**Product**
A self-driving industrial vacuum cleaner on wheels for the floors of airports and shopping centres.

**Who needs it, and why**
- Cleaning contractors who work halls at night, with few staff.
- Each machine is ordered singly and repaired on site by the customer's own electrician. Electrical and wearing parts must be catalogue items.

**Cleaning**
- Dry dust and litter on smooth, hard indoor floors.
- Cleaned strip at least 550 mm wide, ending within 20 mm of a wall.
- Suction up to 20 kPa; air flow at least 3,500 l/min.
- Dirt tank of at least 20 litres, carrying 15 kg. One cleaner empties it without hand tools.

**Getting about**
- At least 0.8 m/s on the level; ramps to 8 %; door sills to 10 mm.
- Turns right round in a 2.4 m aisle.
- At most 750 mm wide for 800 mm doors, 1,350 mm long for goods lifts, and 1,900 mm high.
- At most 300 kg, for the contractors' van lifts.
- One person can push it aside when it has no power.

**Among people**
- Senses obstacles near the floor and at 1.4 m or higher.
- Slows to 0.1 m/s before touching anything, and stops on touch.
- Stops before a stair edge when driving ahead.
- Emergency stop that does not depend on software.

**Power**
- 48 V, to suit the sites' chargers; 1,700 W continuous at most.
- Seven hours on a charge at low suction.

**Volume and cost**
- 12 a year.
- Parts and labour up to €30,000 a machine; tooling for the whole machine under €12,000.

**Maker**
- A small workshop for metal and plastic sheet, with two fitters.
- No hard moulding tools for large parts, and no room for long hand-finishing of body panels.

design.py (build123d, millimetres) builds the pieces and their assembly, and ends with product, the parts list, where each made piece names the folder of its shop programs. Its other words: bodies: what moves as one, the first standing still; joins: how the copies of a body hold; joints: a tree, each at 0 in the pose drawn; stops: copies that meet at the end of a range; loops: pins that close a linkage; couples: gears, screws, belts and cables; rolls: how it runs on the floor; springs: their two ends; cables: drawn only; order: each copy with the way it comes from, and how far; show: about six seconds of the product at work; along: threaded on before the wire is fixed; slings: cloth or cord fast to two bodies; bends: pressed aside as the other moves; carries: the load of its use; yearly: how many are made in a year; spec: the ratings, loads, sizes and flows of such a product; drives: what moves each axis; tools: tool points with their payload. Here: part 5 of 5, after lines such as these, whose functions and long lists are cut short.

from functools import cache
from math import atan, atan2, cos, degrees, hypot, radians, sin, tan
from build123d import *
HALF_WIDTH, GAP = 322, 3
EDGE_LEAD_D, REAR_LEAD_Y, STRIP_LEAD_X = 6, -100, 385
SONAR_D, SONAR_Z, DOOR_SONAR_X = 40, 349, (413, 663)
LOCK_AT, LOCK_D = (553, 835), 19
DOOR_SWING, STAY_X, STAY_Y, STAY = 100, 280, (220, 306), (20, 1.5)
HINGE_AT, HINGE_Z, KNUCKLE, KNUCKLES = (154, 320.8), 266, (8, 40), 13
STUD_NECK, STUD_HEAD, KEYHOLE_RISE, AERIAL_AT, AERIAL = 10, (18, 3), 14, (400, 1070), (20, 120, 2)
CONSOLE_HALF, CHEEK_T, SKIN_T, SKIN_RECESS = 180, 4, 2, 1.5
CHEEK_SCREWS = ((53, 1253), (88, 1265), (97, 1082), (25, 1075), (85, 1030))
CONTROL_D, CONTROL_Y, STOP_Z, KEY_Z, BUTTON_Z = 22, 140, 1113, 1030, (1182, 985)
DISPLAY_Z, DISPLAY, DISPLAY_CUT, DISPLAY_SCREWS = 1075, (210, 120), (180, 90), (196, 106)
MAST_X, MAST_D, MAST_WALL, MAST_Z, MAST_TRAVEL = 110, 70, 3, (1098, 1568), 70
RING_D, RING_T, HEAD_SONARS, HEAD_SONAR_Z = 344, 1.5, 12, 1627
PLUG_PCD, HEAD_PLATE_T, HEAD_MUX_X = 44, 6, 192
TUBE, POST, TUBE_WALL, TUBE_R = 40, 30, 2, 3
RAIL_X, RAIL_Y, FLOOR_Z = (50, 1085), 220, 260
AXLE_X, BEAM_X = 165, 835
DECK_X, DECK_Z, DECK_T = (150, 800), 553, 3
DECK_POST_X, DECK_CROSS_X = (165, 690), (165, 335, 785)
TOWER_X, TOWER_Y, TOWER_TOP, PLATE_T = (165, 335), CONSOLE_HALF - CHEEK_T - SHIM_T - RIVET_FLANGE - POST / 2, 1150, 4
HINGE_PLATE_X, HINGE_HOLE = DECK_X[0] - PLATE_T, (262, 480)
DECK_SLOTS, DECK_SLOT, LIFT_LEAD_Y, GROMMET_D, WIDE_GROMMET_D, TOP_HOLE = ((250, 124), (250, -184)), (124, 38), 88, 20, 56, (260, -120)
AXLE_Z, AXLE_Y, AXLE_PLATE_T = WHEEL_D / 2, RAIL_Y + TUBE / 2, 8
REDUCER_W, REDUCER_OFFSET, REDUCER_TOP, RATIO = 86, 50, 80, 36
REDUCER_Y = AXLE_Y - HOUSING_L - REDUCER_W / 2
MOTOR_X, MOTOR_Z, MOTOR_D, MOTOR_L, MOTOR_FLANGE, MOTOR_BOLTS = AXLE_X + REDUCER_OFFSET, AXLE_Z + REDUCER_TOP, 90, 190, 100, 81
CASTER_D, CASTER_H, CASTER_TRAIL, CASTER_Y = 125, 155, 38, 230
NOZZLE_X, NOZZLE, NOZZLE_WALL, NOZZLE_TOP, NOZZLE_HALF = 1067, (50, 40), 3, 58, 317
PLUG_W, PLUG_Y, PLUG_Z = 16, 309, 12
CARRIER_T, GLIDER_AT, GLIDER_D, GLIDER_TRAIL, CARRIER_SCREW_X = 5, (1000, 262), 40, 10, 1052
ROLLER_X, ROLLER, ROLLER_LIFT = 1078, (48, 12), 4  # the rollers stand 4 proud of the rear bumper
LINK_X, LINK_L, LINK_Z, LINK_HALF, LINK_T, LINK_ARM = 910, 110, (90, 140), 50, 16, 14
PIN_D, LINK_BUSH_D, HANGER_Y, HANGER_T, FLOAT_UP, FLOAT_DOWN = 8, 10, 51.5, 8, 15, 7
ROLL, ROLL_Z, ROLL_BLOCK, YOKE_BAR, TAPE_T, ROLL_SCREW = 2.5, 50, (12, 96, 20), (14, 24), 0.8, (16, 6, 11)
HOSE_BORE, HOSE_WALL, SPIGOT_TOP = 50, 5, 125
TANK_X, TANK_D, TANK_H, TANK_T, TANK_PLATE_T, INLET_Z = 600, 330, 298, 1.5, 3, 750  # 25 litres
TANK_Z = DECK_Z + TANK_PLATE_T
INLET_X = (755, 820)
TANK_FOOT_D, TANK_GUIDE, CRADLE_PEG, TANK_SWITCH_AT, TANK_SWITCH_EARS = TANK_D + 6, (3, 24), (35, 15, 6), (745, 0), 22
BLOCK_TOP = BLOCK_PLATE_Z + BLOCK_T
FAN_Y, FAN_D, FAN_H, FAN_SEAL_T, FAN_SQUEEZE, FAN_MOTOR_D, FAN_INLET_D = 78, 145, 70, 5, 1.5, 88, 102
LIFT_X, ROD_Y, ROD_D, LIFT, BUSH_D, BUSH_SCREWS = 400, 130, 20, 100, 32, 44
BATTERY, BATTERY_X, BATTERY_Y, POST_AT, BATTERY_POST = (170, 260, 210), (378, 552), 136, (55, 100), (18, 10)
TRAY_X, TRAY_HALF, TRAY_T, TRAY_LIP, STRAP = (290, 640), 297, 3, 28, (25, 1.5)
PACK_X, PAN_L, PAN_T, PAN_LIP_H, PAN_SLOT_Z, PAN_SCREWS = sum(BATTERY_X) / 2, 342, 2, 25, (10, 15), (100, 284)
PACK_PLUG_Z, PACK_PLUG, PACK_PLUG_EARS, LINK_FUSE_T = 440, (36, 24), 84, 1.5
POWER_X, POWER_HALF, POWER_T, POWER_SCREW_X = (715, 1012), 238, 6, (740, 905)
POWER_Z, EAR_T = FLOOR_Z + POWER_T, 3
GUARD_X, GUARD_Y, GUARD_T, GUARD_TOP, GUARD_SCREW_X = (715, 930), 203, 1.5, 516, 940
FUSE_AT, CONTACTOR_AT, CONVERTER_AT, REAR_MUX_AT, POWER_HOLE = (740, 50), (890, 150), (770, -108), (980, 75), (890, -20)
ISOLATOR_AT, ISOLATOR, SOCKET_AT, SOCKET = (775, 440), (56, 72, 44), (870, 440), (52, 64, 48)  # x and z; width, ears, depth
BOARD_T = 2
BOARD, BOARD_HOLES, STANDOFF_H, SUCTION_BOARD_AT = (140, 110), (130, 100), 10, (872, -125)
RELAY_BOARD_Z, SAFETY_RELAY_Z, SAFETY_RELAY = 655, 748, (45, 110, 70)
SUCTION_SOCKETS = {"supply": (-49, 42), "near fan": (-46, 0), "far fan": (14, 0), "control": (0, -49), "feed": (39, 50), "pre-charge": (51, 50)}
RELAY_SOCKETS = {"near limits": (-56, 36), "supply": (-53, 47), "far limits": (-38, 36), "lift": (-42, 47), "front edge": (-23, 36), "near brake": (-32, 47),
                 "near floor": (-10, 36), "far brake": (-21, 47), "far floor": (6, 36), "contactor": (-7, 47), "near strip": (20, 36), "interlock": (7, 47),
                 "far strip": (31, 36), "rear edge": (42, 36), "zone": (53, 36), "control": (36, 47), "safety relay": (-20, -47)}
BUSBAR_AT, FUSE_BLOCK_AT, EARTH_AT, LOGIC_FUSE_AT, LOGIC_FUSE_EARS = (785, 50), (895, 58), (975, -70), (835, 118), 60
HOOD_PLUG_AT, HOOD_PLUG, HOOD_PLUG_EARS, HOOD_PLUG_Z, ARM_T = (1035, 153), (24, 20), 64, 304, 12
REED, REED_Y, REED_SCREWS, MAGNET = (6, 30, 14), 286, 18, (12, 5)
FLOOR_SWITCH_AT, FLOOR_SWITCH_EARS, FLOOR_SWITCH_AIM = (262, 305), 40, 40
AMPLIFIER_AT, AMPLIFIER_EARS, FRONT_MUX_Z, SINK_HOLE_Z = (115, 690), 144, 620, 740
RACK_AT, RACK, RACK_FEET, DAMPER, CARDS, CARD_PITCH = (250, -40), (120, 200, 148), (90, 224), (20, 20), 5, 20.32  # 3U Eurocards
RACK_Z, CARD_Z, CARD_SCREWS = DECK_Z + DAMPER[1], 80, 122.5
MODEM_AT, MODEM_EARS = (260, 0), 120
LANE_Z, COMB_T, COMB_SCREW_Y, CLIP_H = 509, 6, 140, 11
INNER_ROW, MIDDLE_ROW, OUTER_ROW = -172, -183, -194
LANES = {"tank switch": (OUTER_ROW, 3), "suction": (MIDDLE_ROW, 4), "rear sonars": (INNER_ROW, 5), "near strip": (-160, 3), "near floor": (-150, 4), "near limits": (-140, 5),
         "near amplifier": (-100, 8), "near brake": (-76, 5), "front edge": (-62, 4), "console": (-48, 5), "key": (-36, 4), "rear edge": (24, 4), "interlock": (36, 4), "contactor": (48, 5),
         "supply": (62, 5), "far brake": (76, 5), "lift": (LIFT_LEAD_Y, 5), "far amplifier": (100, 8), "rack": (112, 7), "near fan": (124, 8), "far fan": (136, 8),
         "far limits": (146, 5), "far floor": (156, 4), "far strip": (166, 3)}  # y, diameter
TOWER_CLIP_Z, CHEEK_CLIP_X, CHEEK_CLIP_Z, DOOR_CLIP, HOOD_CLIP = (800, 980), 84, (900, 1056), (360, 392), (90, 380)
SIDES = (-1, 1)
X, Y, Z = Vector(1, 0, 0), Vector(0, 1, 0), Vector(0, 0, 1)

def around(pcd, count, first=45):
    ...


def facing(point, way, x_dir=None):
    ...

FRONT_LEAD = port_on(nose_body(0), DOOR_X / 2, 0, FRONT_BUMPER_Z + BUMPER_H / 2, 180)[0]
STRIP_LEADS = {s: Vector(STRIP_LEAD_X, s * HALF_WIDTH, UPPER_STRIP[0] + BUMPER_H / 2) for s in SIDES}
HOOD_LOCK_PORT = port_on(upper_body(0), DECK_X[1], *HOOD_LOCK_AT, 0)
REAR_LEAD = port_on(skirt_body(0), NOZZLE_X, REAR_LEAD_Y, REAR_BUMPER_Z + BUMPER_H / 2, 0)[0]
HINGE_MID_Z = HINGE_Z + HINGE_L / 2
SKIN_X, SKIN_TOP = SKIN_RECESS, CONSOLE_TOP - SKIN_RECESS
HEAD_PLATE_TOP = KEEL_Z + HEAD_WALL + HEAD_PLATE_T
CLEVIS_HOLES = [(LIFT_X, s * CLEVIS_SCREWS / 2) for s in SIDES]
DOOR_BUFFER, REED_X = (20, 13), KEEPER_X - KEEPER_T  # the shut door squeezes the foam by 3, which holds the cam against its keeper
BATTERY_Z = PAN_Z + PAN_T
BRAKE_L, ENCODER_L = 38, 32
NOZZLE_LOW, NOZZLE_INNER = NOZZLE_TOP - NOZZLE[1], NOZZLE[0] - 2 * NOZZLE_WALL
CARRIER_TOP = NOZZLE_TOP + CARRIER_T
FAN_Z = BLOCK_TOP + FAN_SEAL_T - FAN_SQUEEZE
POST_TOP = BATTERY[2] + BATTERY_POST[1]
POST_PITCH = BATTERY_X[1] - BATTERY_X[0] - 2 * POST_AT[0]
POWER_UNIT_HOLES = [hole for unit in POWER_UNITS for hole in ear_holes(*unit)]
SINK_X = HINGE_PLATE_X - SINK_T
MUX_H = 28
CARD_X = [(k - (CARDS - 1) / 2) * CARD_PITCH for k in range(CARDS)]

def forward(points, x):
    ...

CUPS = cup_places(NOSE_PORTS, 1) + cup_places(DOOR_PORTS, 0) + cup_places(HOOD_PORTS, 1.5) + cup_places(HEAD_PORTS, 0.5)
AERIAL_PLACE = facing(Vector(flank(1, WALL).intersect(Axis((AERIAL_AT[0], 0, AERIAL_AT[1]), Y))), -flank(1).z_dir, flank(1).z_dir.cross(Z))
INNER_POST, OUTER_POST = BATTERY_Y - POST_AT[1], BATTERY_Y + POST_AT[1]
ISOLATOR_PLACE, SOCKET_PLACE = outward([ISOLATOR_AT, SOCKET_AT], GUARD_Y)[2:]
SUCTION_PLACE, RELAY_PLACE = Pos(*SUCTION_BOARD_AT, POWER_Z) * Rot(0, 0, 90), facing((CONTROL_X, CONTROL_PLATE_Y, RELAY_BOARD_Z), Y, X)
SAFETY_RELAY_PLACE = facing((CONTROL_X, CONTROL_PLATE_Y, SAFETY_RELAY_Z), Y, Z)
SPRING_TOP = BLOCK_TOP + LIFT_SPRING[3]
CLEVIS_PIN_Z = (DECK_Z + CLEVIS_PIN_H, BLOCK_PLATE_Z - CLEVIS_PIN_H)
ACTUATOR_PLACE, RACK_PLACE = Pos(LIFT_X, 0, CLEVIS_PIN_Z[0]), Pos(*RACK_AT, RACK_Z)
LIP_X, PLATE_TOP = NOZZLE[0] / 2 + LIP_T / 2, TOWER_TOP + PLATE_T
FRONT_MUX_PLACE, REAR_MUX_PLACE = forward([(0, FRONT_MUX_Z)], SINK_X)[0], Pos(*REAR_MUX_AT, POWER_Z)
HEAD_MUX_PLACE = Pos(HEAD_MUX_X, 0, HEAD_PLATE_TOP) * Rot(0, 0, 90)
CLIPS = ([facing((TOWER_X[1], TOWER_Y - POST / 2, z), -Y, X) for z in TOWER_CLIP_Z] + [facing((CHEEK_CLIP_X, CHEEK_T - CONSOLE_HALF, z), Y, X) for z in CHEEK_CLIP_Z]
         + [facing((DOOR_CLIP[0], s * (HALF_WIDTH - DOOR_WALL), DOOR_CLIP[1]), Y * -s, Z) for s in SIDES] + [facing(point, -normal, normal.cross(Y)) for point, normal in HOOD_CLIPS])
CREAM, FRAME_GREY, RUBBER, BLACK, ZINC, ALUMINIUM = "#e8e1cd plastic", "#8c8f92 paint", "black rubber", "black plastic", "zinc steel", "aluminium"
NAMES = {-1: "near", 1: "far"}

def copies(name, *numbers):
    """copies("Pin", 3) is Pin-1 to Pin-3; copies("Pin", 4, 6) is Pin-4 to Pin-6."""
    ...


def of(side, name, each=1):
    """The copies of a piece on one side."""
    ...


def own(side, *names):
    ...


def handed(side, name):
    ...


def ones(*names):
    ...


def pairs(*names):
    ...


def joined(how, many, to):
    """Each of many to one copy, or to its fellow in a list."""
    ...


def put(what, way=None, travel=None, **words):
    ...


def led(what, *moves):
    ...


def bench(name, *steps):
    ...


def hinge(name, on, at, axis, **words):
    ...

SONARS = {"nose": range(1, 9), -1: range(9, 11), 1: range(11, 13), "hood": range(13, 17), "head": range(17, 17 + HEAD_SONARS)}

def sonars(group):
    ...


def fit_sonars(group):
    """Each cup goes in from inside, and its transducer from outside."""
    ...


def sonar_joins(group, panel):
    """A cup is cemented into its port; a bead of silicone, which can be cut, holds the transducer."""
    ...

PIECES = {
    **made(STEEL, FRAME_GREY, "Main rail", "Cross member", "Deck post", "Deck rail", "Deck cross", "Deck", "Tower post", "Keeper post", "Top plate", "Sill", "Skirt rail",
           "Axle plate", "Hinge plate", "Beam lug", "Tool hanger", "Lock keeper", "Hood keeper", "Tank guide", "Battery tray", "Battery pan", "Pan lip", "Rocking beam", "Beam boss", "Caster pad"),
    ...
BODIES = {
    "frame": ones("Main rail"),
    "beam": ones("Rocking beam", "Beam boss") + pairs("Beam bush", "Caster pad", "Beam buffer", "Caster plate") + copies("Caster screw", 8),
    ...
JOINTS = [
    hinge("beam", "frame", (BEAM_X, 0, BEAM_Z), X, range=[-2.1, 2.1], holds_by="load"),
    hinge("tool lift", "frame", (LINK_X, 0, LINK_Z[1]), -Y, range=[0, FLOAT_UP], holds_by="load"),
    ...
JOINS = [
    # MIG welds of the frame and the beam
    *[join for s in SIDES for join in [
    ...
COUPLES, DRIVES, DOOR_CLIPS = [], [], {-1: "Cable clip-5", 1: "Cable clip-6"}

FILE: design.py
for s, name in NAMES.items():
    BODIES |= {
        f"{name} wheel": own(s, "Wheel shaft", "Inner spacer", "Reducer wheel", "End washer", "Shaft screw", "Wheel rim", "Tyre", "Wheel washer", "Wheel nut", "Hub cover", "Cover screw")
        + of(s, "Key", 2) + of(s, "Bearing inner ring", 2),
        f"{name} rotor": own(s, "Motor rotor", "Reducer worm"),
        f"{name} swivel": of(s, "Caster fork"),
        f"{name} caster": own(s, "Caster core", "Caster tread"),
        f"{name} tool swivel": of(s, "Tool caster fork"),
        f"{name} tool caster": of(s, "Tool caster wheel"),
        f"{name} wall roller": of(s, "Wall roller"),
        f"{name} fan": of(s, "Fan rotor"),
        f"{name} door": [handed(s, "door"), handed(s, "door trim")] + own(s, "Upper strip", "Lower strip", "Door leaf", "Door magnet", "Stay block", "Check strap screw", "Lock body", "Lock nut")
        + [DOOR_CLIPS[s]] + sonars(s),
        f"{name} lock": own(s, "Lock barrel", "Lock cam", "Cam screw"),
    }
    JOINTS += [
        hinge(f"{name} wheel", "frame", (AXLE_X, s * AXLE_Y, AXLE_Z), -Y),
        hinge(f"{name} rotor", "frame", (MOTOR_X, s * REDUCER_Y, MOTOR_Z), Z),
        hinge(f"{name} swivel", "beam", (BEAM_X, s * CASTER_Y, CASTER_H), Z),
        hinge(f"{name} caster", f"{name} swivel", (BEAM_X - CASTER_TRAIL, s * CASTER_Y, CASTER_D / 2), -Y),
        hinge(f"{name} tool swivel", "floor tool", (GLIDER_AT[0], s * GLIDER_AT[1], NOZZLE_TOP), Z),
        hinge(f"{name} tool caster", f"{name} tool swivel", (GLIDER_AT[0] + GLIDER_TRAIL, s * GLIDER_AT[1], GLIDER_D / 2), -Y),
        hinge(f"{name} wall roller", "floor tool", (ROLLER_X, s * PLUG_Y, CARRIER_TOP + ROLLER_LIFT), Z),
        hinge(f"{name} fan", "motor block", (TANK_X, s * FAN_Y, FAN_Z), Z),
        hinge(f"{name} door", "frame", (HINGE_AT[0], s * HINGE_AT[1], HINGE_MID_Z), Z * s, range=[0, DOOR_SWING], after={f"{name} lock": 90}, holds_by="hand"),
        hinge(f"{name} lock", f"{name} door", (LOCK_AT[0], s * HALF_WIDTH, LOCK_AT[1]), -Y, holds_by=own(s, "Lock barrel", "Lock body")),  # its key turns it a quarter; the stops inside are not drawn
    ]
    JOINS += [
        *joined("glue", [handed(s, "door trim")] + own(s, "Upper strip", "Lower strip", "Door leaf", "Door magnet", "Stay block"), handed(s, "door")), *sonar_joins(s, handed(s, "door")),
        *joined("glue", [handed(s, "lintel trim")] + own(s, "Upper pillar", "Lower pillar", "Tip pillar"), handed(s, "shoulder")),
    ]
    COUPLES.append({"follows": f"{name} rotor", "drive": f"{name} wheel", "ratio": RATIO, "between": own(s, "Reducer worm", "Reducer wheel"), "unit": True})
    # 0.95 N m x 36 x 0.75 at the wheel; 3000 rpm gives 1 m/s
    DRIVES += [{"joint": f"{name} wheel", "by": own(s, "Motor stator", "Motor rotor"), "rated": 26, "peak": 60, "speed": 500, "brake": True},
               {"joint": f"{name} fan", "by": own(s, "Fan housing", "Fan rotor"), "rated": 0.25, "peak": 0.5, "speed": 90000}]
DRIVES.append({"joint": "motor block", "by": ones("Actuator case", "Actuator rod"), "rated": 500, "peak": 600, "speed": 15, "brake": True})


def drive_steps(s):
    out, (outer, inner), (wheel_key, reducer_key) = Y * s, zip(of(s, "Bearing outer ring", 2), of(s, "Bearing inner ring", 2)), of(s, "Key", 2)
    return [
        bench(f"{NAMES[s]} drive", put(of(s, "Bearing housing")), put(list(outer), -out, 100), put(own(s, "Outer spacer", "Inner spacer"), -out, 100), put(list(inner), -out, 40),
              put(of(s, "Wheel shaft"), out, 190), put([wheel_key, reducer_key], X, 20), put(own(s, "Reducer case", "Reducer wheel", "Reducer worm"), -out, 100),
              put(of(s, "End washer"), -out, 20), put(of(s, "Shaft screw"), -out, 35), put(own(s, "Motor stator", "Motor rotor", "Motor brake", "Motor encoder"), Z, 45), put(of(s, "Motor screw", 4), Z, 30)),
        led(f"@{NAMES[s]} drive", -out * 92, -Z * 450), put(of(s, "Drive screw", 4), out, 100),
        bench(f"{NAMES[s]} wheel set", put(of(s, "Wheel rim")), put(of(s, "Tyre"), out, 60)), put(f"@{NAMES[s]} wheel set", out, 75),
        put(of(s, "Wheel washer"), out, 30), put(of(s, "Wheel nut"), out, 30), put(of(s, "Hub cover"), out, 30), put(of(s, "Cover screw"), out, 20),
    ]


def shoulder_steps(s):
    out = Y * s
    return [
        bench(f"{NAMES[s]} shoulder", put(handed(s, "shoulder")), put(own(s, "Upper pillar", "Lower pillar", "Tip pillar") + ones("Aerial") * (s > 0), -out, 120), put(handed(s, "lintel trim"), out, 80)),
        led(f"@{NAMES[s]} shoulder", Z * KEYHOLE_RISE, out * 160), put(of(s, "Tip screw"), -out, 50),
    ]


def pack_steps(s):
    out = Y * s
    return [
        bench(f"{NAMES[s]} pack", put(of(s, "Battery pan")), put(of(s, "Pan lip", 2), Z, 30), put(of(s, "Battery", 2), Z, 40), put(of(s, "Battery strap", 2), in_place="threaded"),
              put(of(s, "Link fuse"), Z, 30), put(of(s, "Terminal screw", 4), Z, 30), put(of(s, "Terminal boot", 4), Z, 30)),
        put(f"@{NAMES[s]} pack", out, 330), put(of(s, "Pan screw", 2), Z, 25), put(of(s, "Pack socket"), out, 40), put(of(s, "Pack socket screw", 2), out, 30), put(of(s, "Pack plug"), out, 40),
    ]


def door_steps(s):
    out = Y * s
    return [
        put(own(s, "Frame leaf", "Door leaf"), out, 50), put(of(s, "Hinge screw", 4), X, 15), put(of(s, "Door buffer"), out, 30), put(of(s, "Door switch"), -X, 15), put(of(s, "Door switch screw", 2), -X, 20),
        bench(f"{NAMES[s]} door panel", put(handed(s, "door")), put([handed(s, "door trim")] + own(s, "Upper strip", "Lower strip"), out, 60), *fit_sonars(s), put(own(s, "Door magnet", "Stay block") + [DOOR_CLIPS[s]], -out, 60),
              put(own(s, "Lock body", "Lock barrel"), out, 30), put(of(s, "Lock nut"), -out, 70), put(of(s, "Lock cam"), -out, 60), put(of(s, "Cam screw"), -out, 60)),
        led(f"@{NAMES[s]} door panel", X * 20, out * 100), put(of(s, "Check strap"), in_place="threaded"),
        led(of(s, "Check strap bolt"), Z * 25, out * 30, X * 900), led(of(s, "Check strap screw"), Z * 25, -out * 55, X * 900),  # both are driven with the door open
    ]


def from_each_side(travel, *names, each=1, way=1):
    return [put([copy for name in names for copy in of(s, name, each)], Y * s * way, travel) for s in SIDES]


ORDER = [
    # the frame, in its welding jig
    put("Main rail-1"), put(copies("Cross member", 4), Z, 60), put("Main rail-2", Y, 60), *from_each_side(60, "Axle plate", "Sill"), put(pairs("Skirt rail"), -Z, 60),
    put(pairs("Beam lug", "Tool hanger"), -Z, 100), put(["Battery tray-1"] + copies("Deck post", 4), Z, 60), put(pairs("Deck rail"), Z, 60), put(copies("Deck cross", 3), Z, 60), put("Deck-1", Z, 60),
    put(copies("Tower post", 4) + pairs("Keeper post", "Tank guide"), Z, 60), put("Top plate-1", Z, 60), put(pairs("Hinge plate"), -X, 120), *from_each_side(80, "Lock keeper"), put("Hood keeper-1", Z, 60),
    # after coating
    *from_each_side(25, "Console nut", each=4), *from_each_side(25, "Sill screw"), put(pairs("Rail plug", "Sill plug", "Skirt rail plug"), -X, 15), put(copies("Post plug", 2) + copies("Grommet", 2, 3), X, 15),
    put(copies("Post plug", 3, 4) + pairs("Slot grommet") + ["Grommet-1", "Wide grommet-2"], Z, 15), put(copies("Cable clip", 2), -Y, 25),
    put(copies("Cable comb", 3), -Z, 30), put(pairs("Comb screw") + copies("Comb screw", 5, 6), -X, 25), led(copies("Comb screw", 3, 4), X * 25, -Z * 150, Y * 500),
    put("Tank switch-1", -Z, 30), put(pairs("Tank switch screw"), -Z, 20), put(pairs("Floor switch"), -X, 40), put(copies("Floor switch screw", 4), -X, 45),
    put(pairs("Cradle peg") + ones("Clevis") + copies("Damper", 4), Z, 30), put(pairs("Cradle screw", "Clevis bolt"), Z, 45), led(copies("Deck nut", 4) + copies("Damper nut", 4), -Z * 70, Y * 500),
    *drive_steps(-1), *drive_steps(1),
    bench("caster beam", put("Rocking beam-1"), put("Beam boss-1", X, 50), put(pairs("Caster pad"), -Z, 30), put("Beam bush-1", -X, 30), put("Beam bush-2", X, 30), put(pairs("Beam buffer"), Z, 30),
          *[put(own(s, "Caster plate", "Caster fork", "Caster core", "Caster tread"), -Z, 30) for s in SIDES], put(copies("Caster screw", 8), -Z, 170)),
    put("@caster beam", -Z, 160), put("Beam pin-1", -X, 65), put("Beam clip-1", -Z, 40),
    bench("tail", put("Skirt-1"), put("Rear bumper-1", X, 240), put("Bumper cap-3", -Y, 20), put("Bumper cap-4", Y, 20)), put("@tail", X, 380), put(copies("Skirt screw", 4), -Z, 25),
    bench("upper arm", put("Tool link-2"), put(copies("Link bush", 3, 4), -Y, 20), put(copies("Link bush", 7, 8), Y, 20)), put("@upper arm", -Z, 170), put(copies("Link pin", 2, 3), -Y, 125),
    bench("lower arm", put("Tool link-1"), put(copies("Link bush", 1, 2), -Y, 20), put(copies("Link bush", 5, 6), Y, 20)), put("@lower arm", -Z, 120), put(["Link pin-1", "Link pin-4"], -Y, 125),
    bench("tool", put("Nozzle-1"), put("Nozzle spigot-1", Z, 30), put("Roll block-1", -X, 30), put(pairs("Nozzle roof"), -Z, 50), put(pairs("Nozzle plug"), -Z, 50),
          put(copies("Lip nut", 5), -X, 12), put(copies("Lip nut", 6, 10), X, 12),
          put("Front lip-1", -X, 40), put("Lip clamp-1", -X, 40), put(copies("Lip screw", 5), -X, 20), put("Rear lip-1", X, 20), put("Lip clamp-2", X, 20), put(copies("Lip screw", 6, 10), X, 20),
          put(pairs("Roller carrier"), Z, 30), put(pairs("Carrier screw"), Z, 30), put(pairs("Roller sleeve"), Z, 30), put(pairs("Wall roller"), Z, 30), put(pairs("Roller washer"), Z, 20), put(pairs("Roller screw"), Z, 50),
          *[put(own(s, "Tool caster stem", "Tool caster fork", "Tool caster wheel"), -Z, 70) for s in SIDES], put(pairs("Tool caster nut"), Z, 25),
          *from_each_side(20, "Skid"), *from_each_side(25, "Skid screw", each=2),
          bench("yoke", put("Yoke bar-1"), *from_each_side(20, "Tool lug"), put("Roll bush-1", -X, 25), put("Slide tape-1", X, 50)), put("@yoke", -X, 60), put("Roll screw-1", -X, 35)),
    put("@tool", -Z, 170), put(copies("Link pin", 5, 6), -Y, 125), *[put(clip, -Z, 20) for clip in copies("Link clip", 12)],
    # supply and controls
    bench("power", put("Power plate-1"), put(ones("Main fuse", "Logic fuse", "Hood socket", "Minus busbar", "Contactor", "Fuse block", "Converter", "Earth screw") + ["Sonar multiplexer-2", "Grommet-5"] + copies("Standoff", 4), Z, 30),
          put(copies("Power unit screw", len(POWER_UNIT_HOLES)), Z, 20), put("Suction board-1", Z, 90), put(copies("Board screw", 4), Z, 20)),
    bench("switches", put("Switch cheek-1"), put(ones("Isolator", "Charging socket"), Y, 70), put(copies("Switch screw", 4), Y, 20), put(copies("Switch nut", 4), -Y, 15)),
    led("@power", Z * 30, X * 400), put("Guard cheek-1", -Y, 60), put("@switches", Y, 120), put(copies("Power plate screw", 4), Z, 25),
    put("Guard lid-1", Z, 300), put(pairs("Guard top screw"), X, 25), put(pairs("Guard foot screw"), Z, 20),
    bench("controls", put("Control plate-1"), put(ones("Safety relay") + copies("Standoff", 5, 8), Y, 30), put(pairs("Safety relay screw"), Y, 20), put("Relay board-1", Y, 80), put(copies("Board screw", 5, 8), Y, 20)),
    put("@controls", Y, 100), put(copies("Control plate screw", 4), Y, 25),
    bench("amplifiers", put("Heat sink plate-1"), put(pairs("Amplifier") + ones("Sonar multiplexer", "Wide grommet"), -X, 30), put(copies("Amplifier screw", 6), -X, 20)),
    put("@amplifiers", -X, 120), put(copies("Heat sink screw", 4), -X, 20),
    # tank and motor block
    bench("tank", put("Tank shell-1"), put("Tank bottom-1", -Z, 30), put("Tank rim-1", Z, 30), put("Tank inlet-1", X, 40), *from_each_side(30, "Tank handle")),
    led("@tank", Z * 10, X * 400),
    bench("suction head", put("Motor plate-1"), put(ones("Tank gasket", "Seat ring", "Filter") + ["Clevis-2"], -Z, 30), put(copies("Filter screw", 4) + pairs("Clevis screw"), -Z, 80),
          put(pairs("Lift spring"), Z, 45), put(pairs("Spring washer"), Z, 20), put(pairs("Spring nut"), Z, 20),
          put(pairs("Guide bush", "Fan seal"), Z, 100), put(copies("Bush screw", 4), Z, 60), *[put(own(s, "Fan housing", "Fan rotor", "Fan cap"), Z, 60) for s in SIDES], put(copies("Fan seal", 3, 4), Z, 110),
          bench("muffler", bench("muffler box", put("Silencer-1"), put("Snout-1", X, 40), put(pairs("Silencer end"), -Z, 80)), put("@muffler box"), put(copies("Silencer lining", 4), -Z, 80)),
          put("@muffler", Z, 180), put(copies("Silencer screw", 4), Z, 20)),
    led(ones("Actuator case", "Actuator rod"), Z * 45, -Y * 340), put("Clevis pin-1", -X, 35), led("@suction head", Z * 85, X * 480), put("Clevis pin-2", -X, 35), put(pairs("Clevis clip"), -Y, 40),
    put(pairs("Guide rod"), Z, 620), put(pairs("Rod screw"), -Z, 30),
    put("Hose-1", in_place="threaded"), *[put(clip, along="Hose-1") for clip in pairs("Hose clip")],  # the hose is bent and pushed onto inlet and spigot
    led("Card rack-1", Z * 3, -Y * 400), led(copies("Rack screw", 4), Z * 170, -Y * 450),
    *[put(card, -Y, 360) for card in copies("VME card", CARDS)], put(copies("Card screw", 2 * CARDS), -Y, 200),
    # console, mast and head
    put("Radio modem-1", Z, 30), put(pairs("Modem screw"), Z, 45),
    bench("console", put("Console skin-1"), *from_each_side(30, "Console cheek"), put("Mast sleeve-1", Z, 30), put("Collar-1", Z, 230), put("Collar top-1", Z, 60),
          *from_each_side(20, "Yellow plate"), *from_each_side(20, "Yellow plate screw", each=2),
          put(ones("Stop button", "Key switch", "Operator panel") + pairs("Push button"), -X, 50), put(copies("Control nut", 4), X, 50), put(copies("Operator panel screw", 4), -X, 20),
          put(copies("Operator panel nut", 4), X, 15)),
    put("@console", Z, 480), put(pairs("Console shim"), X, 220), *from_each_side(30, "Console bolt", each=4), led(copies("Cable clip", 3, 4), Y * 25, -Z * 290, -X * 200),
    *from_each_side(20, "Cheek plug"), *from_each_side(20, "Cheek screw", each=len(CHEEK_SCREWS)),
    bench("pole", put("Mast-1"), put("Mast cap-1", -Z, 20)), put("@pole", Z, 380), put("Clamp knob-1", -X, 25),
    led("Mast guide-1", -Z * 60, X * 700), led(copies("Mast guide washer", 4), -Z * 60, X * 700), put(copies("Mast guide screw", 4), -Z, 50), put("Mast stop-1", X, 30),
    put("Mast plug-1", Z, 35), put("Head dish-1", Z, 30),
    put("Gauze nut-1", -X, 12), put("Gauze nut-2", X, 12), put("Head plate-1", Z, 50), put(copies("Head screw", 4), Z, 45),
    put(["Sonar multiplexer-3", "Grommet-4"], Z, 50), put(pairs("Head unit screw"), Z, 45), bench("sonar crown", put("Sonar ring-1"), *fit_sonars("head")), put("@sonar crown", Z, 40),
    bench("head cover", put("Head lid-1"), put("Head gauze-1", -Z, 30)), put("@head cover", Z, 75), put("Gauze screw-1", -X, 15), put("Gauze screw-2", X, 15),
    # panels; the batteries go in before the doors
    bench("nose", put("Front shell-1"), put(copies("Panel block", 4), X, 40), put("Front bumper-1", -X, 150), *from_each_side(20, "Bumper cap"), *fit_sonars("nose")),
    put("@nose", -X, 170), put(copies("Front shell screw", 4), X, 25),
    *shoulder_steps(-1), *shoulder_steps(1),
    *pack_steps(-1), *pack_steps(1),
    *door_steps(-1), *door_steps(1),
    bench("bonnet", put("Hood-1"), put(pairs("Hood foot") + ones("Plug arm", "Exhaust duct") + copies("Cable clip", 7, 8), -X, 100), put("Hood plug-1", -Z, 20), put(pairs("Hood plug screw"), -Z, 35),
          put(["Lock body-3", "Lock barrel-3"], HOOD_LOCK_PORT[1], 30), *[put(f"{name}-3", -HOOD_LOCK_PORT[1], 40) for name in ("Lock nut", "Lock cam", "Cam screw")],
          put("Roof block-1", -Z, 80), led("Hood trim-1", Z * 40, X * 600), *fit_sonars("hood")), put("@bonnet", Z, 1100),
]

# ==== Harness. It runs forward under the deck in three combs, with the cards' signal leads outermost on the near side
RED, DARK, GREY, EARTH = "#b3241c rubber", RUBBER, "#85888a rubber", "#7fa32a rubber"
BEND_DIAMETERS, NOSE_RUN_X, OVER_RACK_Z, UNDER_BOARD_Z, UNDER_LANES_Z, UNDER_POWER_Z = 3.5, 66, 790, 570, 497, 238
OVER_SUPPLY_PLUG = 48  # the relay board's supply lead turns above its tall latched plug
RISES = {"suction": 470, "near amplifier": 330, "far amplifier": 470, "rack": 345, "supply": 335, "key": 330, "near fan": 380, "far fan": 345}


def cable(d, finish, *corners):
    """Rounds the corners of a route. A name among them is the body that carries the corners after it."""
    body, route = "frame", []
    for corner in corners:
        if isinstance(corner, str):
            body = corner
        else:
            route.append((body, Vector(corner)))
    ways = [(b - a).normalized() for (_, a), (_, b) in zip(route, route[1:])]
    through = [(*route[0], ways[0])]
    for (body, corner), before, after in zip(route[1:], ways, ways[1:]):
        reach = BEND_DIAMETERS * d * tan(radians(before.get_angle(after)) / 2)
        through += [(body, corner - before * reach, before), (body, corner + after * reach, after)]
    return {"d": d, "finish": finish, "through": [[body, tuple(point), tuple(way)] for body, point, way in through + [(*route[-1], ways[-1])]]}


def terminal(unit, dx, dy, height):
    return Vector(unit[0] + dx, unit[1] + dy, POWER_Z + height)


def at_level(point, z):
    return Vector(point.X, point.Y, z)


def bridge(a, b, z):
    """From one upright terminal over to another."""
    return a, at_level(a, z), at_level(b, z), b


def lane(name, *xs):
    return [Vector(x, LANES[name][0], LANE_Z) for x in xs]


def in_lane(name, finish, start, to_x, *corners):
    """From an upright terminal of the power plate, forward through the combs, and on."""
    return cable(LANES[name][1], finish, start, at_level(start, RISES[name]), *lane(name, DECK_X[1], to_x), *corners)


def down_slot(name, start, reach):
    """From the control plate's face, in under its edge and down through the deck's far slot, where each cable has its own place."""
    k = list(RELAY_SOCKETS).index(name)
    drop, out = Vector(DECK_SLOTS[0][0] - 50 + 9 * (k // 2), DECK_SLOTS[0][1] - 2 + 12 * (k % 2), UNDER_BOARD_Z), start + Y * reach
    return start, out, Vector(drop.X, out.Y, drop.Z), drop, at_level(drop, UNDER_LANES_Z)


def off_board(name):
    return down_slot(name, RELAY[name], 30 if RELAY_SOCKETS[name][1] > 40 else 42)


def ahead(name, to_x):
    """From the relay board, forward through the first comb."""
    return *off_board(name), *lane(name, DECK_CROSS_X[0] + 8, to_x)


def aft(name, to_x):
    return *off_board(name), *lane(name, DECK_CROSS_X[1] - 5, to_x)


def under_power(dx, dy):
    """Down through the power plate's grommet."""
    return [Vector(POWER_HOLE[0] + dx, POWER_HOLE[1] + dy, z) for z in (POWER_Z + 70, UNDER_POWER_Z)]


def to_card(slot, pin, y, from_z):
    x, z = RACK_AT[0] + CARD_X[slot], RACK_Z + CARD_Z + pin
    return Vector(x, y, from_z), Vector(x, y, z), Vector(x, RACK_AT[1] - RACK[1] / 2 - 9, z)


def lane_to_card(name, slot, pin):
    return to_card(slot, pin, LANES[name][0], LANE_Z)


def lead_out(place, x, y, z, length):
    """A terminal of a placed unit, and a corner straight in front of it."""
    return [(place * Pos(x, y, z + reach)).position for reach in (0, length)]


def in_clip(k, dx=0, dy=0):
    return (CLIPS[k - 1] * Pos(dx, dy, CLIP_H)).position


def control_terminal(z, side, reach=0):
    return Vector(SKIN_X + 40 + reach, side * 4 - CONTROL_Y, z)


def hood_socket(side, dy, reach=0):
    return terminal(HOOD_PLUG_AT, side * (HOOD_PLUG[0] / 2 + reach), dy, 6)


def on_board(place, sockets):
    return {name: (place * Pos(*at, STANDOFF_H + BOARD_T)).position for name, at in sockets.items()}


def behind(place, x, y, depth, reach):
    """A terminal on the back of a unit in the guard's cheek, and a corner straight behind it."""
    return lead_out(place, x, y, -depth, -reach)


def off_pack_socket(side, dz):
    """A terminal on the front of a pack's socket, and a corner between the batteries and the deck post."""
    return [Vector(DECK_POST_X[1] - PACK_PLUG[0] / 2 - reach, side * (RAIL_Y + POST / 2 + PACK_PLUG[1] / 2), PACK_PLUG_Z + dz) for reach in (0, 26)]


def from_pack(side, stud):
    socket_end, corner = off_pack_socket(side, -15)
    return socket_end, corner, (corner.X, stud.Y + 30 * side, corner.Z), at_level(stud, corner.Z), stud


FUSE_IN, FUSE_OUT = (terminal(FUSE_AT, 0, s * 30, 32) for s in SIDES)
LOGIC_OUT, LOGIC_IN = (terminal(LOGIC_FUSE_AT, 0, s * 17, 20) for s in SIDES)
MINUS = [terminal(BUSBAR_AT, 0, y, 32) for y in (-30, -10, 10, 30)]
ISOLATOR_IN, ISOLATOR_OUT = (behind(ISOLATOR_PLACE, s * 15, 0, ISOLATOR[2] + 12, 50 if s > 0 else 30) for s in SIDES)
CHARGE_PLUS, CHARGE_MINUS = (behind(SOCKET_PLACE, s * 10, 6, SOCKET[2], 35) for s in SIDES)
INHIBIT_IN, INHIBIT_OUT = (behind(SOCKET_PLACE, s * 10, -14, SOCKET[2], 30) for s in SIDES)
CONTACTOR_IN, CONTACTOR_OUT = (terminal(CONTACTOR_AT, s * 15, 0, 90) for s in SIDES)
COIL = [terminal(CONTACTOR_AT, 4 * s, -32, 35) for s in SIDES]
BRANCH = {name: terminal(FUSE_BLOCK_AT, x, y, 24) for name, x, y in (("plus", 20, 19), ("minus", -20, 19), ("far", -20, 0), ("near", -20, -19), ("suction", 20, -19))}
SUCTION, RELAY = on_board(SUCTION_PLACE, SUCTION_SOCKETS), on_board(RELAY_PLACE, RELAY_SOCKETS)
SAFETY = [(SAFETY_RELAY_PLACE * Pos(0, s * 20, SAFETY_RELAY[2])).position for s in SIDES]
AMPLIFIER_X, RACK_BACK, REAR_MUX_OUT = SINK_X - 44, RACK_AT[1] + RACK[1] / 2 + 10, terminal(REAR_MUX_AT, -18, -18, MUX_H)
FAN_TERMINAL_X, FAN_TERMINAL_Z, ACTUATOR_TOP = TANK_X - FAN_MOTOR_D / 2 - 12, FAN_Z + FAN_H + 53, Vector(LIFT_X, 44, CLEVIS_PIN_Z[0] + 154)
MODEM_SOCKET, AERIAL_SOCKET = Vector(MODEM_AT[0], MODEM_AT[1] - 25, PLATE_TOP + 34), Vector(MODEM_AT[0] + 45, MODEM_AT[1] + 30, PLATE_TOP + 16)
DISPLAY_PLACE, TANK_SWITCH_END = forward([(0, DISPLAY_Z)], SKIN_X)[0], Vector(TANK_SWITCH_AT[0] - 8, TANK_SWITCH_AT[1], DECK_Z - DECK_T - 3)

CABLES = [
    # the two packs in series, main fuse, isolator, contactor, branch fuses
    cable(7, DARK, *off_pack_socket(-1, 15), *off_pack_socket(1, 15)[::-1]), cable(7, RED, *from_pack(1, FUSE_IN)), cable(7, DARK, *from_pack(-1, MINUS[0])),
    cable(7, RED, FUSE_OUT, at_level(FUSE_OUT, ISOLATOR_AT[1]), *ISOLATOR_IN[::-1]),
    cable(7, RED, *ISOLATOR_OUT, (CONTACTOR_IN.X, ISOLATOR_OUT[1].Y, 390), at_level(CONTACTOR_IN, 390), CONTACTOR_IN),
    cable(7, RED, *bridge(CONTACTOR_OUT, BRANCH["plus"], 383)), cable(7, DARK, *bridge(MINUS[2], BRANCH["minus"], 327)),
    cable(7, RED, FUSE_OUT, at_level(FUSE_OUT, 410), *CHARGE_PLUS[::-1]), cable(7, DARK, MINUS[1], at_level(MINUS[1], 400), *CHARGE_MINUS[::-1]),
    cable(4, RED, ISOLATOR_OUT[0], ISOLATOR_OUT[0] - Y * 22, at_level(LOGIC_IN, 380), LOGIC_IN),
    cable(4, RED, *bridge(LOGIC_OUT, terminal(CONVERTER_AT, 25, 65, 46), 343)), cable(4, DARK, *bridge(MINUS[3], terminal(CONVERTER_AT, -10, 65, 46), 352)),
    # pre-charge
    cable(3, RED, *bridge(LOGIC_OUT, SUCTION["feed"], 358)), cable(3, DARK, COIL[0], COIL[0] - Y * 14, *bridge(COIL[0] - Y * 14, SUCTION["pre-charge"], 366)[1:]),

    # against static; it ends in a spring clip on the tank's inlet
    cable(3, EARTH, terminal(EARTH_AT, 0, 0, 4), terminal(EARTH_AT, 0, 0, 60), (GUARD_SCREW_X, EARTH_AT[1], DECK_Z), (DECK_X[1] + 8, 0, 640), (INLET_X[0] + 20, 0, 690), (INLET_X[0] + 20, 0, INLET_Z - HOSE_BORE / 2)),
    # logic supplies, and the key that switches them
    in_lane("rack", DARK, terminal(CONVERTER_AT, 25, -65, 46), RACK_AT[0], (RACK_AT[0], LANES["rack"][0], RACK_Z + CARD_Z), (RACK_AT[0], RACK_BACK, RACK_Z + CARD_Z)),
    in_lane("supply", DARK, terminal(CONVERTER_AT, -10, -65, 46), DECK_CROSS_X[1] - 5, *down_slot("supply", RELAY["supply"], OVER_SUPPLY_PLUG)[::-1]),
    in_lane("key", GREY, terminal(CONVERTER_AT, -25, 65, 46), 50, (50, LANES["key"][0], 760), in_clip(3, 5) - Z * 40, at_level(in_clip(3, 5), KEY_Z), control_terminal(KEY_Z, -1, 12), control_terminal(KEY_Z, -1)),
    cable(4, DARK, *lead_out(RACK_PLACE * facing((-30, RACK[1] / 2 + 10, CARD_Z + 20), Y), 0, 0, 0, 22), (RACK_AT[0] - 30, RACK_BACK + 22, 830), (NOSE_RUN_X, 40, 950), *lead_out(DISPLAY_PLACE, -14, 0, -38, -25)[::-1]),
    # stop circuit; the console's cable has six cores, of which two go on to the reset button
    cable(5, GREY, *down_slot("safety relay", SAFETY[1], 25), *lane("console", DECK_CROSS_X[0] + 8, 45), (45, LANES["console"][0], 760), in_clip(3) - Z * 40, at_level(in_clip(4), STOP_Z),
          control_terminal(STOP_Z, -1, 12), control_terminal(STOP_Z, -1)),
    cable(4, GREY, *(control_terminal(z, 1, reach) for z, reach in ((STOP_Z, 0), (STOP_Z, 16), (BUTTON_Z[1], 16), (BUTTON_Z[1], 0)))),
    cable(5, GREY, SAFETY[0], SAFETY[0] + Y * 20, Vector(RELAY["safety relay"].X, SAFETY[0].Y + 20, RELAY["safety relay"].Z), RELAY["safety relay"]),
    cable(5, DARK, *aft("contactor", DECK_X[1]), at_level(COIL[1], 400) - Y * 20, COIL[1] - Y * 20, COIL[1]),
    cable(4, DARK, *aft("interlock", DECK_X[1]), *INHIBIT_IN[::-1]),
    cable(4, DARK, *INHIBIT_OUT, *under_power(2, 2.5), (POWER_X[1], 40, UNDER_POWER_Z), hood_socket(1, -70, 18), hood_socket(1, -12, 18), hood_socket(1, -12)),
    # contact edges and the sonars' zone contacts
    cable(4, DARK, *ahead("front edge", 100), FRONT_LEAD + X * 70 + Z * 60, FRONT_LEAD + X * 70, FRONT_LEAD),
    cable(4, DARK, *aft("rear edge", DECK_X[1]), *under_power(2, -2.5), (POWER_X[1], -40, UNDER_POWER_Z), at_level(REAR_LEAD, 225) - X * 55, REAR_LEAD - X * 55, REAR_LEAD),
    cable(3, GREY, *off_board("zone"), *to_card(4, -8, (INNER_ROW + MIDDLE_ROW) / 2, UNDER_LANES_Z)),
    # suction and lift
    cable(9, DARK, *bridge(BRANCH["suction"], SUCTION["supply"], 345)),
    cable(5, DARK, *aft("lift", LIFT_X), *bridge(Vector(LIFT_X, LIFT_LEAD_Y), ACTUATOR_TOP, ACTUATOR_TOP.Z + 22)[1:]),
    # to the cards: two processors, axis card, input-output card, serial card
    cable(5, GREY, *lead_out(DISPLAY_PLACE, 0, 0, -38, -25), (NOSE_RUN_X, -40, 950), (RACK_AT[0] + CARD_X[0], -120, 830), *to_card(0, 18, INNER_ROW, OVER_RACK_Z)),
    cable(5, GREY, *bridge(MODEM_SOCKET, Vector(TOP_HOLE[0] - 12, TOP_HOLE[1] + 8, 840), MODEM_SOCKET.Z + 20), *to_card(1, 18, INNER_ROW, OVER_RACK_Z)),
    cable(3, DARK, AERIAL_SOCKET, AERIAL_SOCKET + X * 60, (AERIAL_SOCKET.X + 60, CONSOLE_HALF + 30, AERIAL_SOCKET.Z), *lead_out(AERIAL_PLACE, 0, 0, 8, 25)[::-1]),
    cable(4, GREY, control_terminal(BUTTON_Z[0], 1), *bridge(MODEM_SOCKET, Vector(RACK_AT[0] + CARD_X[3], 4 - CONTROL_Y, 830), BUTTON_Z[0])[2:], *to_card(3, 18, INNER_ROW, OVER_RACK_Z)),
    cable(6, GREY, *off_board("control"), *to_card(3, -18, INNER_ROW + 1, UNDER_LANES_Z)),
    in_lane("suction", GREY, SUCTION["control"], RACK_AT[0] + CARD_X[3], *lane_to_card("suction", 3, -9)[1:]),
    cable(3, GREY, TANK_SWITCH_END, TANK_SWITCH_END - X * 35, *lane("tank switch", TRAY_X[1]), *lane_to_card("tank switch", 3, -2)),
    cable(5, GREY, *bridge(REAR_MUX_OUT, Vector(POWER_X[1] + 14, REAR_MUX_OUT.Y, UNDER_POWER_Z), REAR_MUX_OUT.Z + 24), *under_power(-2.5, 0)[::-1], *lane("rear sonars", DECK_X[1]), *lane_to_card("rear sonars", 4, -18)),
    cable(5, GREY, *lead_out(FRONT_MUX_PLACE, 0, 18, MUX_H, 22), (SINK_X - MUX_H - 22, 0, SINK_HOLE_Z - 12), (RACK_AT[0] + CARD_X[4], 0, SINK_HOLE_Z - 12), *to_card(4, 18, INNER_ROW, SINK_HOLE_Z - 12)),
    cable(5, GREY, "mast", *lead_out(HEAD_MUX_PLACE, 0, 20, MUX_H, 34), (MAST_X, 0, HEAD_PLATE_TOP + MUX_H + 34), (MAST_X, 0, MAST_Z[0] - 30),
          "frame", (TOWER_X[0] + 40, 30, 900), (RACK_AT[0] + CARD_X[4], -100, 830), *to_card(4, 8, MIDDLE_ROW, OVER_RACK_Z)),
    cable(7, GREY, hood_socket(-1, -18), *bridge(hood_socket(-1, -18, 25), terminal(REAR_MUX_AT, 12, 0, MUX_H), 330)),
]
for s, name in NAMES.items():
    y, power_z, command_z, row = s * REDUCER_Y, AMPLIFIER_AT[1] - 56, AMPLIFIER_AT[1] + 56 + 4 * s, (INNER_ROW if s < 0 else MIDDLE_ROW)
    supply_y, socket_z, brake_z, plug_at = LANES[f"{name} amplifier"][0], MOTOR_Z + MOTOR_L - 45, MOTOR_Z + MOTOR_L + 20, Vector(MOTOR_X, y, MOTOR_Z + MOTOR_L + BRAKE_L + ENCODER_L + 8)
    riser_x, fan_y, loop_z = DECK_SLOTS[0][0] + 40 + 6 * s, s * FAN_Y, FAN_TERMINAL_Z + LIFT / 2
    switch, run_z = Vector(REED_X - REED[0] / 2, s * (REED_Y - REED[1] / 2), LOCK_AT[1]), DECK_Z + 8
    limits_y, floor_end = LANES[f"{name} limits"][0], Vector(HINGE_PLATE_X - 16, s * FLOOR_SWITCH_AT[0], FLOOR_SWITCH_AT[1] + 12)
    clip, hole = in_clip(5 + (s > 0)) - Y * 5 * s, Vector(HINGE_PLATE_X, s * HINGE_HOLE[0], HINGE_HOLE[1] + 3.5)
    for way, arch_z in zip(SIDES, (514, 505)):
        post, plug_end = Vector(PACK_X + way * POST_PITCH / 2, s * (OUTER_POST + BATTERY_POST[0] / 2), BATTERY_Z + POST_TOP - 4), Vector(DECK_POST_X[1] - 8 * way, s * 270, PACK_PLUG_Z + PACK_PLUG_EARS / 2 - 7)
        CABLES.append(cable(7, RED if way * s < 0 else DARK, post, post + Y * s * (33 - 4 * way), at_level(plug_end, arch_z), plug_end))
    CABLES += [
        in_lane(f"{name} amplifier", DARK, BRANCH[name], NOSE_RUN_X, (NOSE_RUN_X, supply_y, power_z), (AMPLIFIER_X, supply_y, power_z)),
        cable(8, DARK, (AMPLIFIER_X, y, power_z), (NOSE_RUN_X, y, power_z), (NOSE_RUN_X, y, socket_z), (MOTOR_X - MOTOR_D / 2 - 12, y, socket_z)),
        cable(5, DARK, *ahead(f"{name} brake", 125), (125, y, brake_z + 50), (125, y, brake_z), (MOTOR_X - 54, y, brake_z)),
        cable(5, GREY, plug_at, plug_at + Z * (24 - 3 * s), *to_card(2, 5 * s - 13, row, plug_at.Z + 24 - 3 * s)),
        cable(5, GREY, (AMPLIFIER_X, y, command_z), (NOSE_RUN_X, y, command_z), (NOSE_RUN_X, s * 12, command_z), (RACK_AT[0], s * 12, command_z), *to_card(2, 13 - 5 * s, row, command_z)),
        cable(5, GREY, *ahead(f"{name} limits", NOSE_RUN_X), (NOSE_RUN_X, limits_y, command_z), (AMPLIFIER_X, limits_y, command_z)),
        cable(4, GREY, *ahead(f"{name} floor", 112), floor_end + Z * 35, floor_end),
        cable(3, DARK, *ahead(f"{name} strip", hole.X - 40), hole - X * 40, hole + X * 50,
              f"{name} door", (HINGE_AT[0] + 40, s * (HALF_WIDTH - 38), clip.Z), clip - X * 20, (STRIP_LEAD_X, clip.Y, clip.Z), at_level(Vector(STRIP_LEAD_X, clip.Y), STRIP_LEADS[s].Z), STRIP_LEADS[s]),
        # past its last clip a fan's cable swings up and down with the lift
        in_lane(f"{name} fan", DARK, SUCTION[f"{name} fan"], riser_x, (riser_x, LANES[f"{name} fan"][0], DECK_Z + 60), in_clip(1, 4.2 * s) - Z * 50, at_level(in_clip(2, 4.2 * s), loop_z),
                (TOWER_X[1] + 30, fan_y, loop_z), "motor block", (FAN_TERMINAL_X - 25, fan_y, FAN_TERMINAL_Z), (FAN_TERMINAL_X, fan_y, FAN_TERMINAL_Z)),
        cable(3, GREY, switch, (switch.X, s * (RAIL_Y - 5), switch.Z), (switch.X, s * (RAIL_Y - 5), run_z), (TOWER_X[1] + 30, s * (RAIL_Y - 25), run_z),
              *([(TOWER_X[1] + 30, OUTER_ROW - 14, run_z + 16)] if s > 0 else []), *to_card(3, 8 + 3 * s, OUTER_ROW - 13 - 3 * s, run_z + 25)),
    ]


def coax(k, body, *corners):
    return cable(2.5, DARK, body, *lead_out(CUPS[k - 1], 0, 0, -14, -12), *corners)


for s, nose_side in zip(SIDES, (SONARS["nose"][:4], SONARS["nose"][4:])):
    for n, k in enumerate(nose_side):
        socket_end, before = lead_out(FRONT_MUX_PLACE, -s * (5 + 5 * n), -18, MUX_H, 14)
        CABLES.append(coax(k, "frame", at_level(lead_out(CUPS[k - 1], 0, 0, -14, -12)[1], 530), (before.X + 14, s * (30 + 8 * n), 552), at_level(before, 575), before, socket_end))
    for n, k in enumerate(SONARS[s]):  # the bight between the door's clip and the grommet lets the door swing
        socket_end, before = lead_out(FRONT_MUX_PLACE, -s * 20, 8 * n - 4, MUX_H, 24)
        clip, hole = in_clip(5 + (s > 0), 6 * n - 3), Vector(HINGE_PLATE_X, s * (HINGE_HOLE[0] + 6 * n - 3), HINGE_HOLE[1])
        CABLES.append(coax(k, f"{NAMES[s]} door", (DOOR_SONAR_X[n], clip.Y, clip.Z), clip - X * 20, (HINGE_AT[0] + 40, s * (HALF_WIDTH - 32 + 6 * n), clip.Z),
                           "frame", hole + X * 50, hole - X * 40, (before.X + 26, s * 115, 565 + 14 * n), (before.X, s * 50, 605 + 10 * n), before, socket_end))
for n, k in enumerate(SONARS["hood"]):
    socket_end, corner = Vector(HOOD_PLUG_AT[0], HOOD_PLUG_AT[1] + (-15, -5, 15, 5)[n], HOOD_PLUG_Z), lead_out(CUPS[k - 1], 0, 0, -14, -12)[1]
    along_back = [in_clip(7, 6 * n - 3, 0) - Y * 25, in_clip(8, 6 * n - 3, 0) + Y * 15] if corner.Y < 0 else []
    CABLES.append(coax(k, "hood", (HOOD_PLUG_AT[0] + 10 * (n % 2), corner.Y * 0.9, HOOD_CLIP[1] - 10 * (n % 2)), *along_back, at_level(socket_end, HOOD_CLIP[1] - 30 + 5 * (n % 2)), socket_end))
for k, (x, y) in zip(SONARS["head"], around(30, HEAD_SONARS, 0)):
    socket_end = Vector(HEAD_MUX_X + x, y, HEAD_PLATE_TOP + MUX_H)
    CABLES.append(coax(k, "mast", at_level(socket_end, HEAD_SONAR_Z), socket_end))

product = {
    "name": "Robosoft AutoVacC autonomous vacuum cleaner",
    "yearly": 12,
    "pieces": PIECES,
    "bodies": BODIES,
    "joins": JOINS,
    "joints": JOINTS,
    "loops": [{"between": ["lower link", "tool yoke"], "at": (LINK_X + LINK_L, 0, LINK_Z[0]), "axis": tuple(Y)}],
    "couples": COUPLES,
    "drives": DRIVES,
    "stops": [{"joint": "tool lift", "at": FLOAT_UP, "between": ["Tool link-2", "Link pin-3"]}, {"joint": "motor block", "at": 0, "between": ["Seat ring-1", "Tank rim-1"]},
              {"joint": "tool roll", "at": -ROLL, "between": ["Nozzle-1", "Tool lug-1"]}, {"joint": "tool roll", "at": ROLL, "between": ["Nozzle-1", "Tool lug-2"]},
              {"joint": "mast", "at": 0, "between": ["Mast-1", "Mast stop-1"]}, {"joint": "mast", "at": -MAST_TRAVEL, "between": ["Mast-1", "Mast stop-1"]}],
    "bends": [["Hose-1", "Nozzle spigot-1"]],  # the hose's lower cuff is clipped to the spigot and rises with it
    "slings": [[of(s, "Check strap")[0], "frame", f"{name} door"] for s, name in NAMES.items()],
    "springs": [{"copy": f"Lift spring-{k}", "from": ["motor block", (*hole, BLOCK_TOP)], "to": ["motor block", (*hole, SPRING_TOP)]} for k, hole in enumerate(CLEVIS_HOLES, 1)],
    "rolls": {"along": (-1, 0, 0), "wheels": [[f"{name} {joint}", of(s, tyre)[0]] for s, name in NAMES.items() for joint, tyre in (("wheel", "Tyre"), ("caster", "Caster tread"), ("tool caster", "Tool caster wheel"))]},
    "tools": [{"on": "Nozzle-1", "at": (NOZZLE_X, 0, NOZZLE_LOW), "payload_kg": 0}, {"on": "Tank bottom-1", "at": (TANK_X, 0, TANK_Z), "payload_kg": 15}],
    # 48 V: two packs of two 12 V 60 Ah batteries, each with a 100 A fuse as its link and a keyed plug; then 80 A fuse and isolator; the charging socket lies behind the fuse.
    #   Behind the contactor, 10 mm2: two 20 A fuses feed the wheel amplifiers (10 A, 20 A peak), and these their motors, in 2 x 2.5 mm2;
    #   a 30 A fuse feeds the suction board in 2 x 4 mm2, and this each fan (10.5 A, limited to 17 A, fused at 15 A) in 2 x 2.5 mm2, all through 30 A plugs.
    #   Ahead of the contactor a 10 A fuse feeds the pre-charge resistor and the converter (5 A) in 1.5 mm2. The key switches the converter, and so everything, on and off;
    #   it warns the processors at 45 V and cuts off at 42 V.
    # 24 V 5 A, from the converter to the relay board: contactor coil 0.4 A, two brakes 0.5 A each, lift 1.7 A, each on its own pair; safety relay, floor switches, sounder.
    #   The stop button's two contacts and the watchdog drop the safety relay, and with it contactor, brakes, amplifiers' enable and lift.
    #   The reset button is heeded only while the contactor and the go relay are proved open, and starts nothing: it pre-charges the amplifiers and frees the lift.
    #   The processors then close the go relay, which hood plug and charging socket can each forbid. An open door or a missing tank stops wheels and fans through the input card.
    #   Edges, door strips and floor switches are wired to the amplifiers' direction limits: each bars only the way that presses further, so the robot can back off.
    #   The rear edge has three zones: its middle bars astern, and each leg, in series with its side's door strip, bars the tail's swing to that side.
    #   The zone contacts of the ranging modules are wired to their creep inputs: with an echo within 600 in its way the robot runs at 0.05 m/s, and stops within 2 of an edge's 4 of give.
    # 5 V 8 A and 2 x 12 V 1.7 A, from the converter to the rack's backplane, and 12 V on to the operator panel. Each card's screened cables carry supply and signals:
    #   processors: operator panel, radio modem with its aerial; axis card: two encoders, two amplifier commands;
    #   input-output card: start button, door and tank switches, battery low, the states of safety relay, go relay and limits; watchdog, go, lift relays, sounder, suction setting;
    #   serial card: three ranging modules, with a coax to each of 28 sonars; their zone contacts pass through it in series.
    "cables": CABLES,
    "order": ORDER,
    # To empty it: unlock the hood and lift it off, raise the motor block by holding its button on the operator panel, undo the hose's wing clip and the earth clip, slide the tank out astern.
    "show": [
        {"move": {"roll": 700, "near fan": 1440, "far fan": 1440, "near swivel": 180, "far swivel": 180}, "seconds": 2.5},
        {"move": {"tool lift": FLOAT_UP, "near lock": 90}, "seconds": 0.7},
        {"move": {"near door": 90, "tool roll": ROLL}, "seconds": 1},
        {"move": {"motor block": LIFT, "tool roll": -ROLL}, "seconds": 1.3},
        {"move": {"motor block": 0, "near door": 0, "tool lift": 0, "tool roll": 0}, "seconds": 1.2},
    ],
    "carries": [{"on": ["Tank bottom-1"], "newtons": 150}],
    "spec": {"size": [1150, 650, None], "grams": 230000, "volts": 48, "watts": 1700,
             "flows": [{"of": "air", "bar": 0.2, "in": (NOZZLE_X, 0, NOZZLE_LOW + 10), "out": (TANK_X, 0, INLET_Z), "bore": 40}]},
}
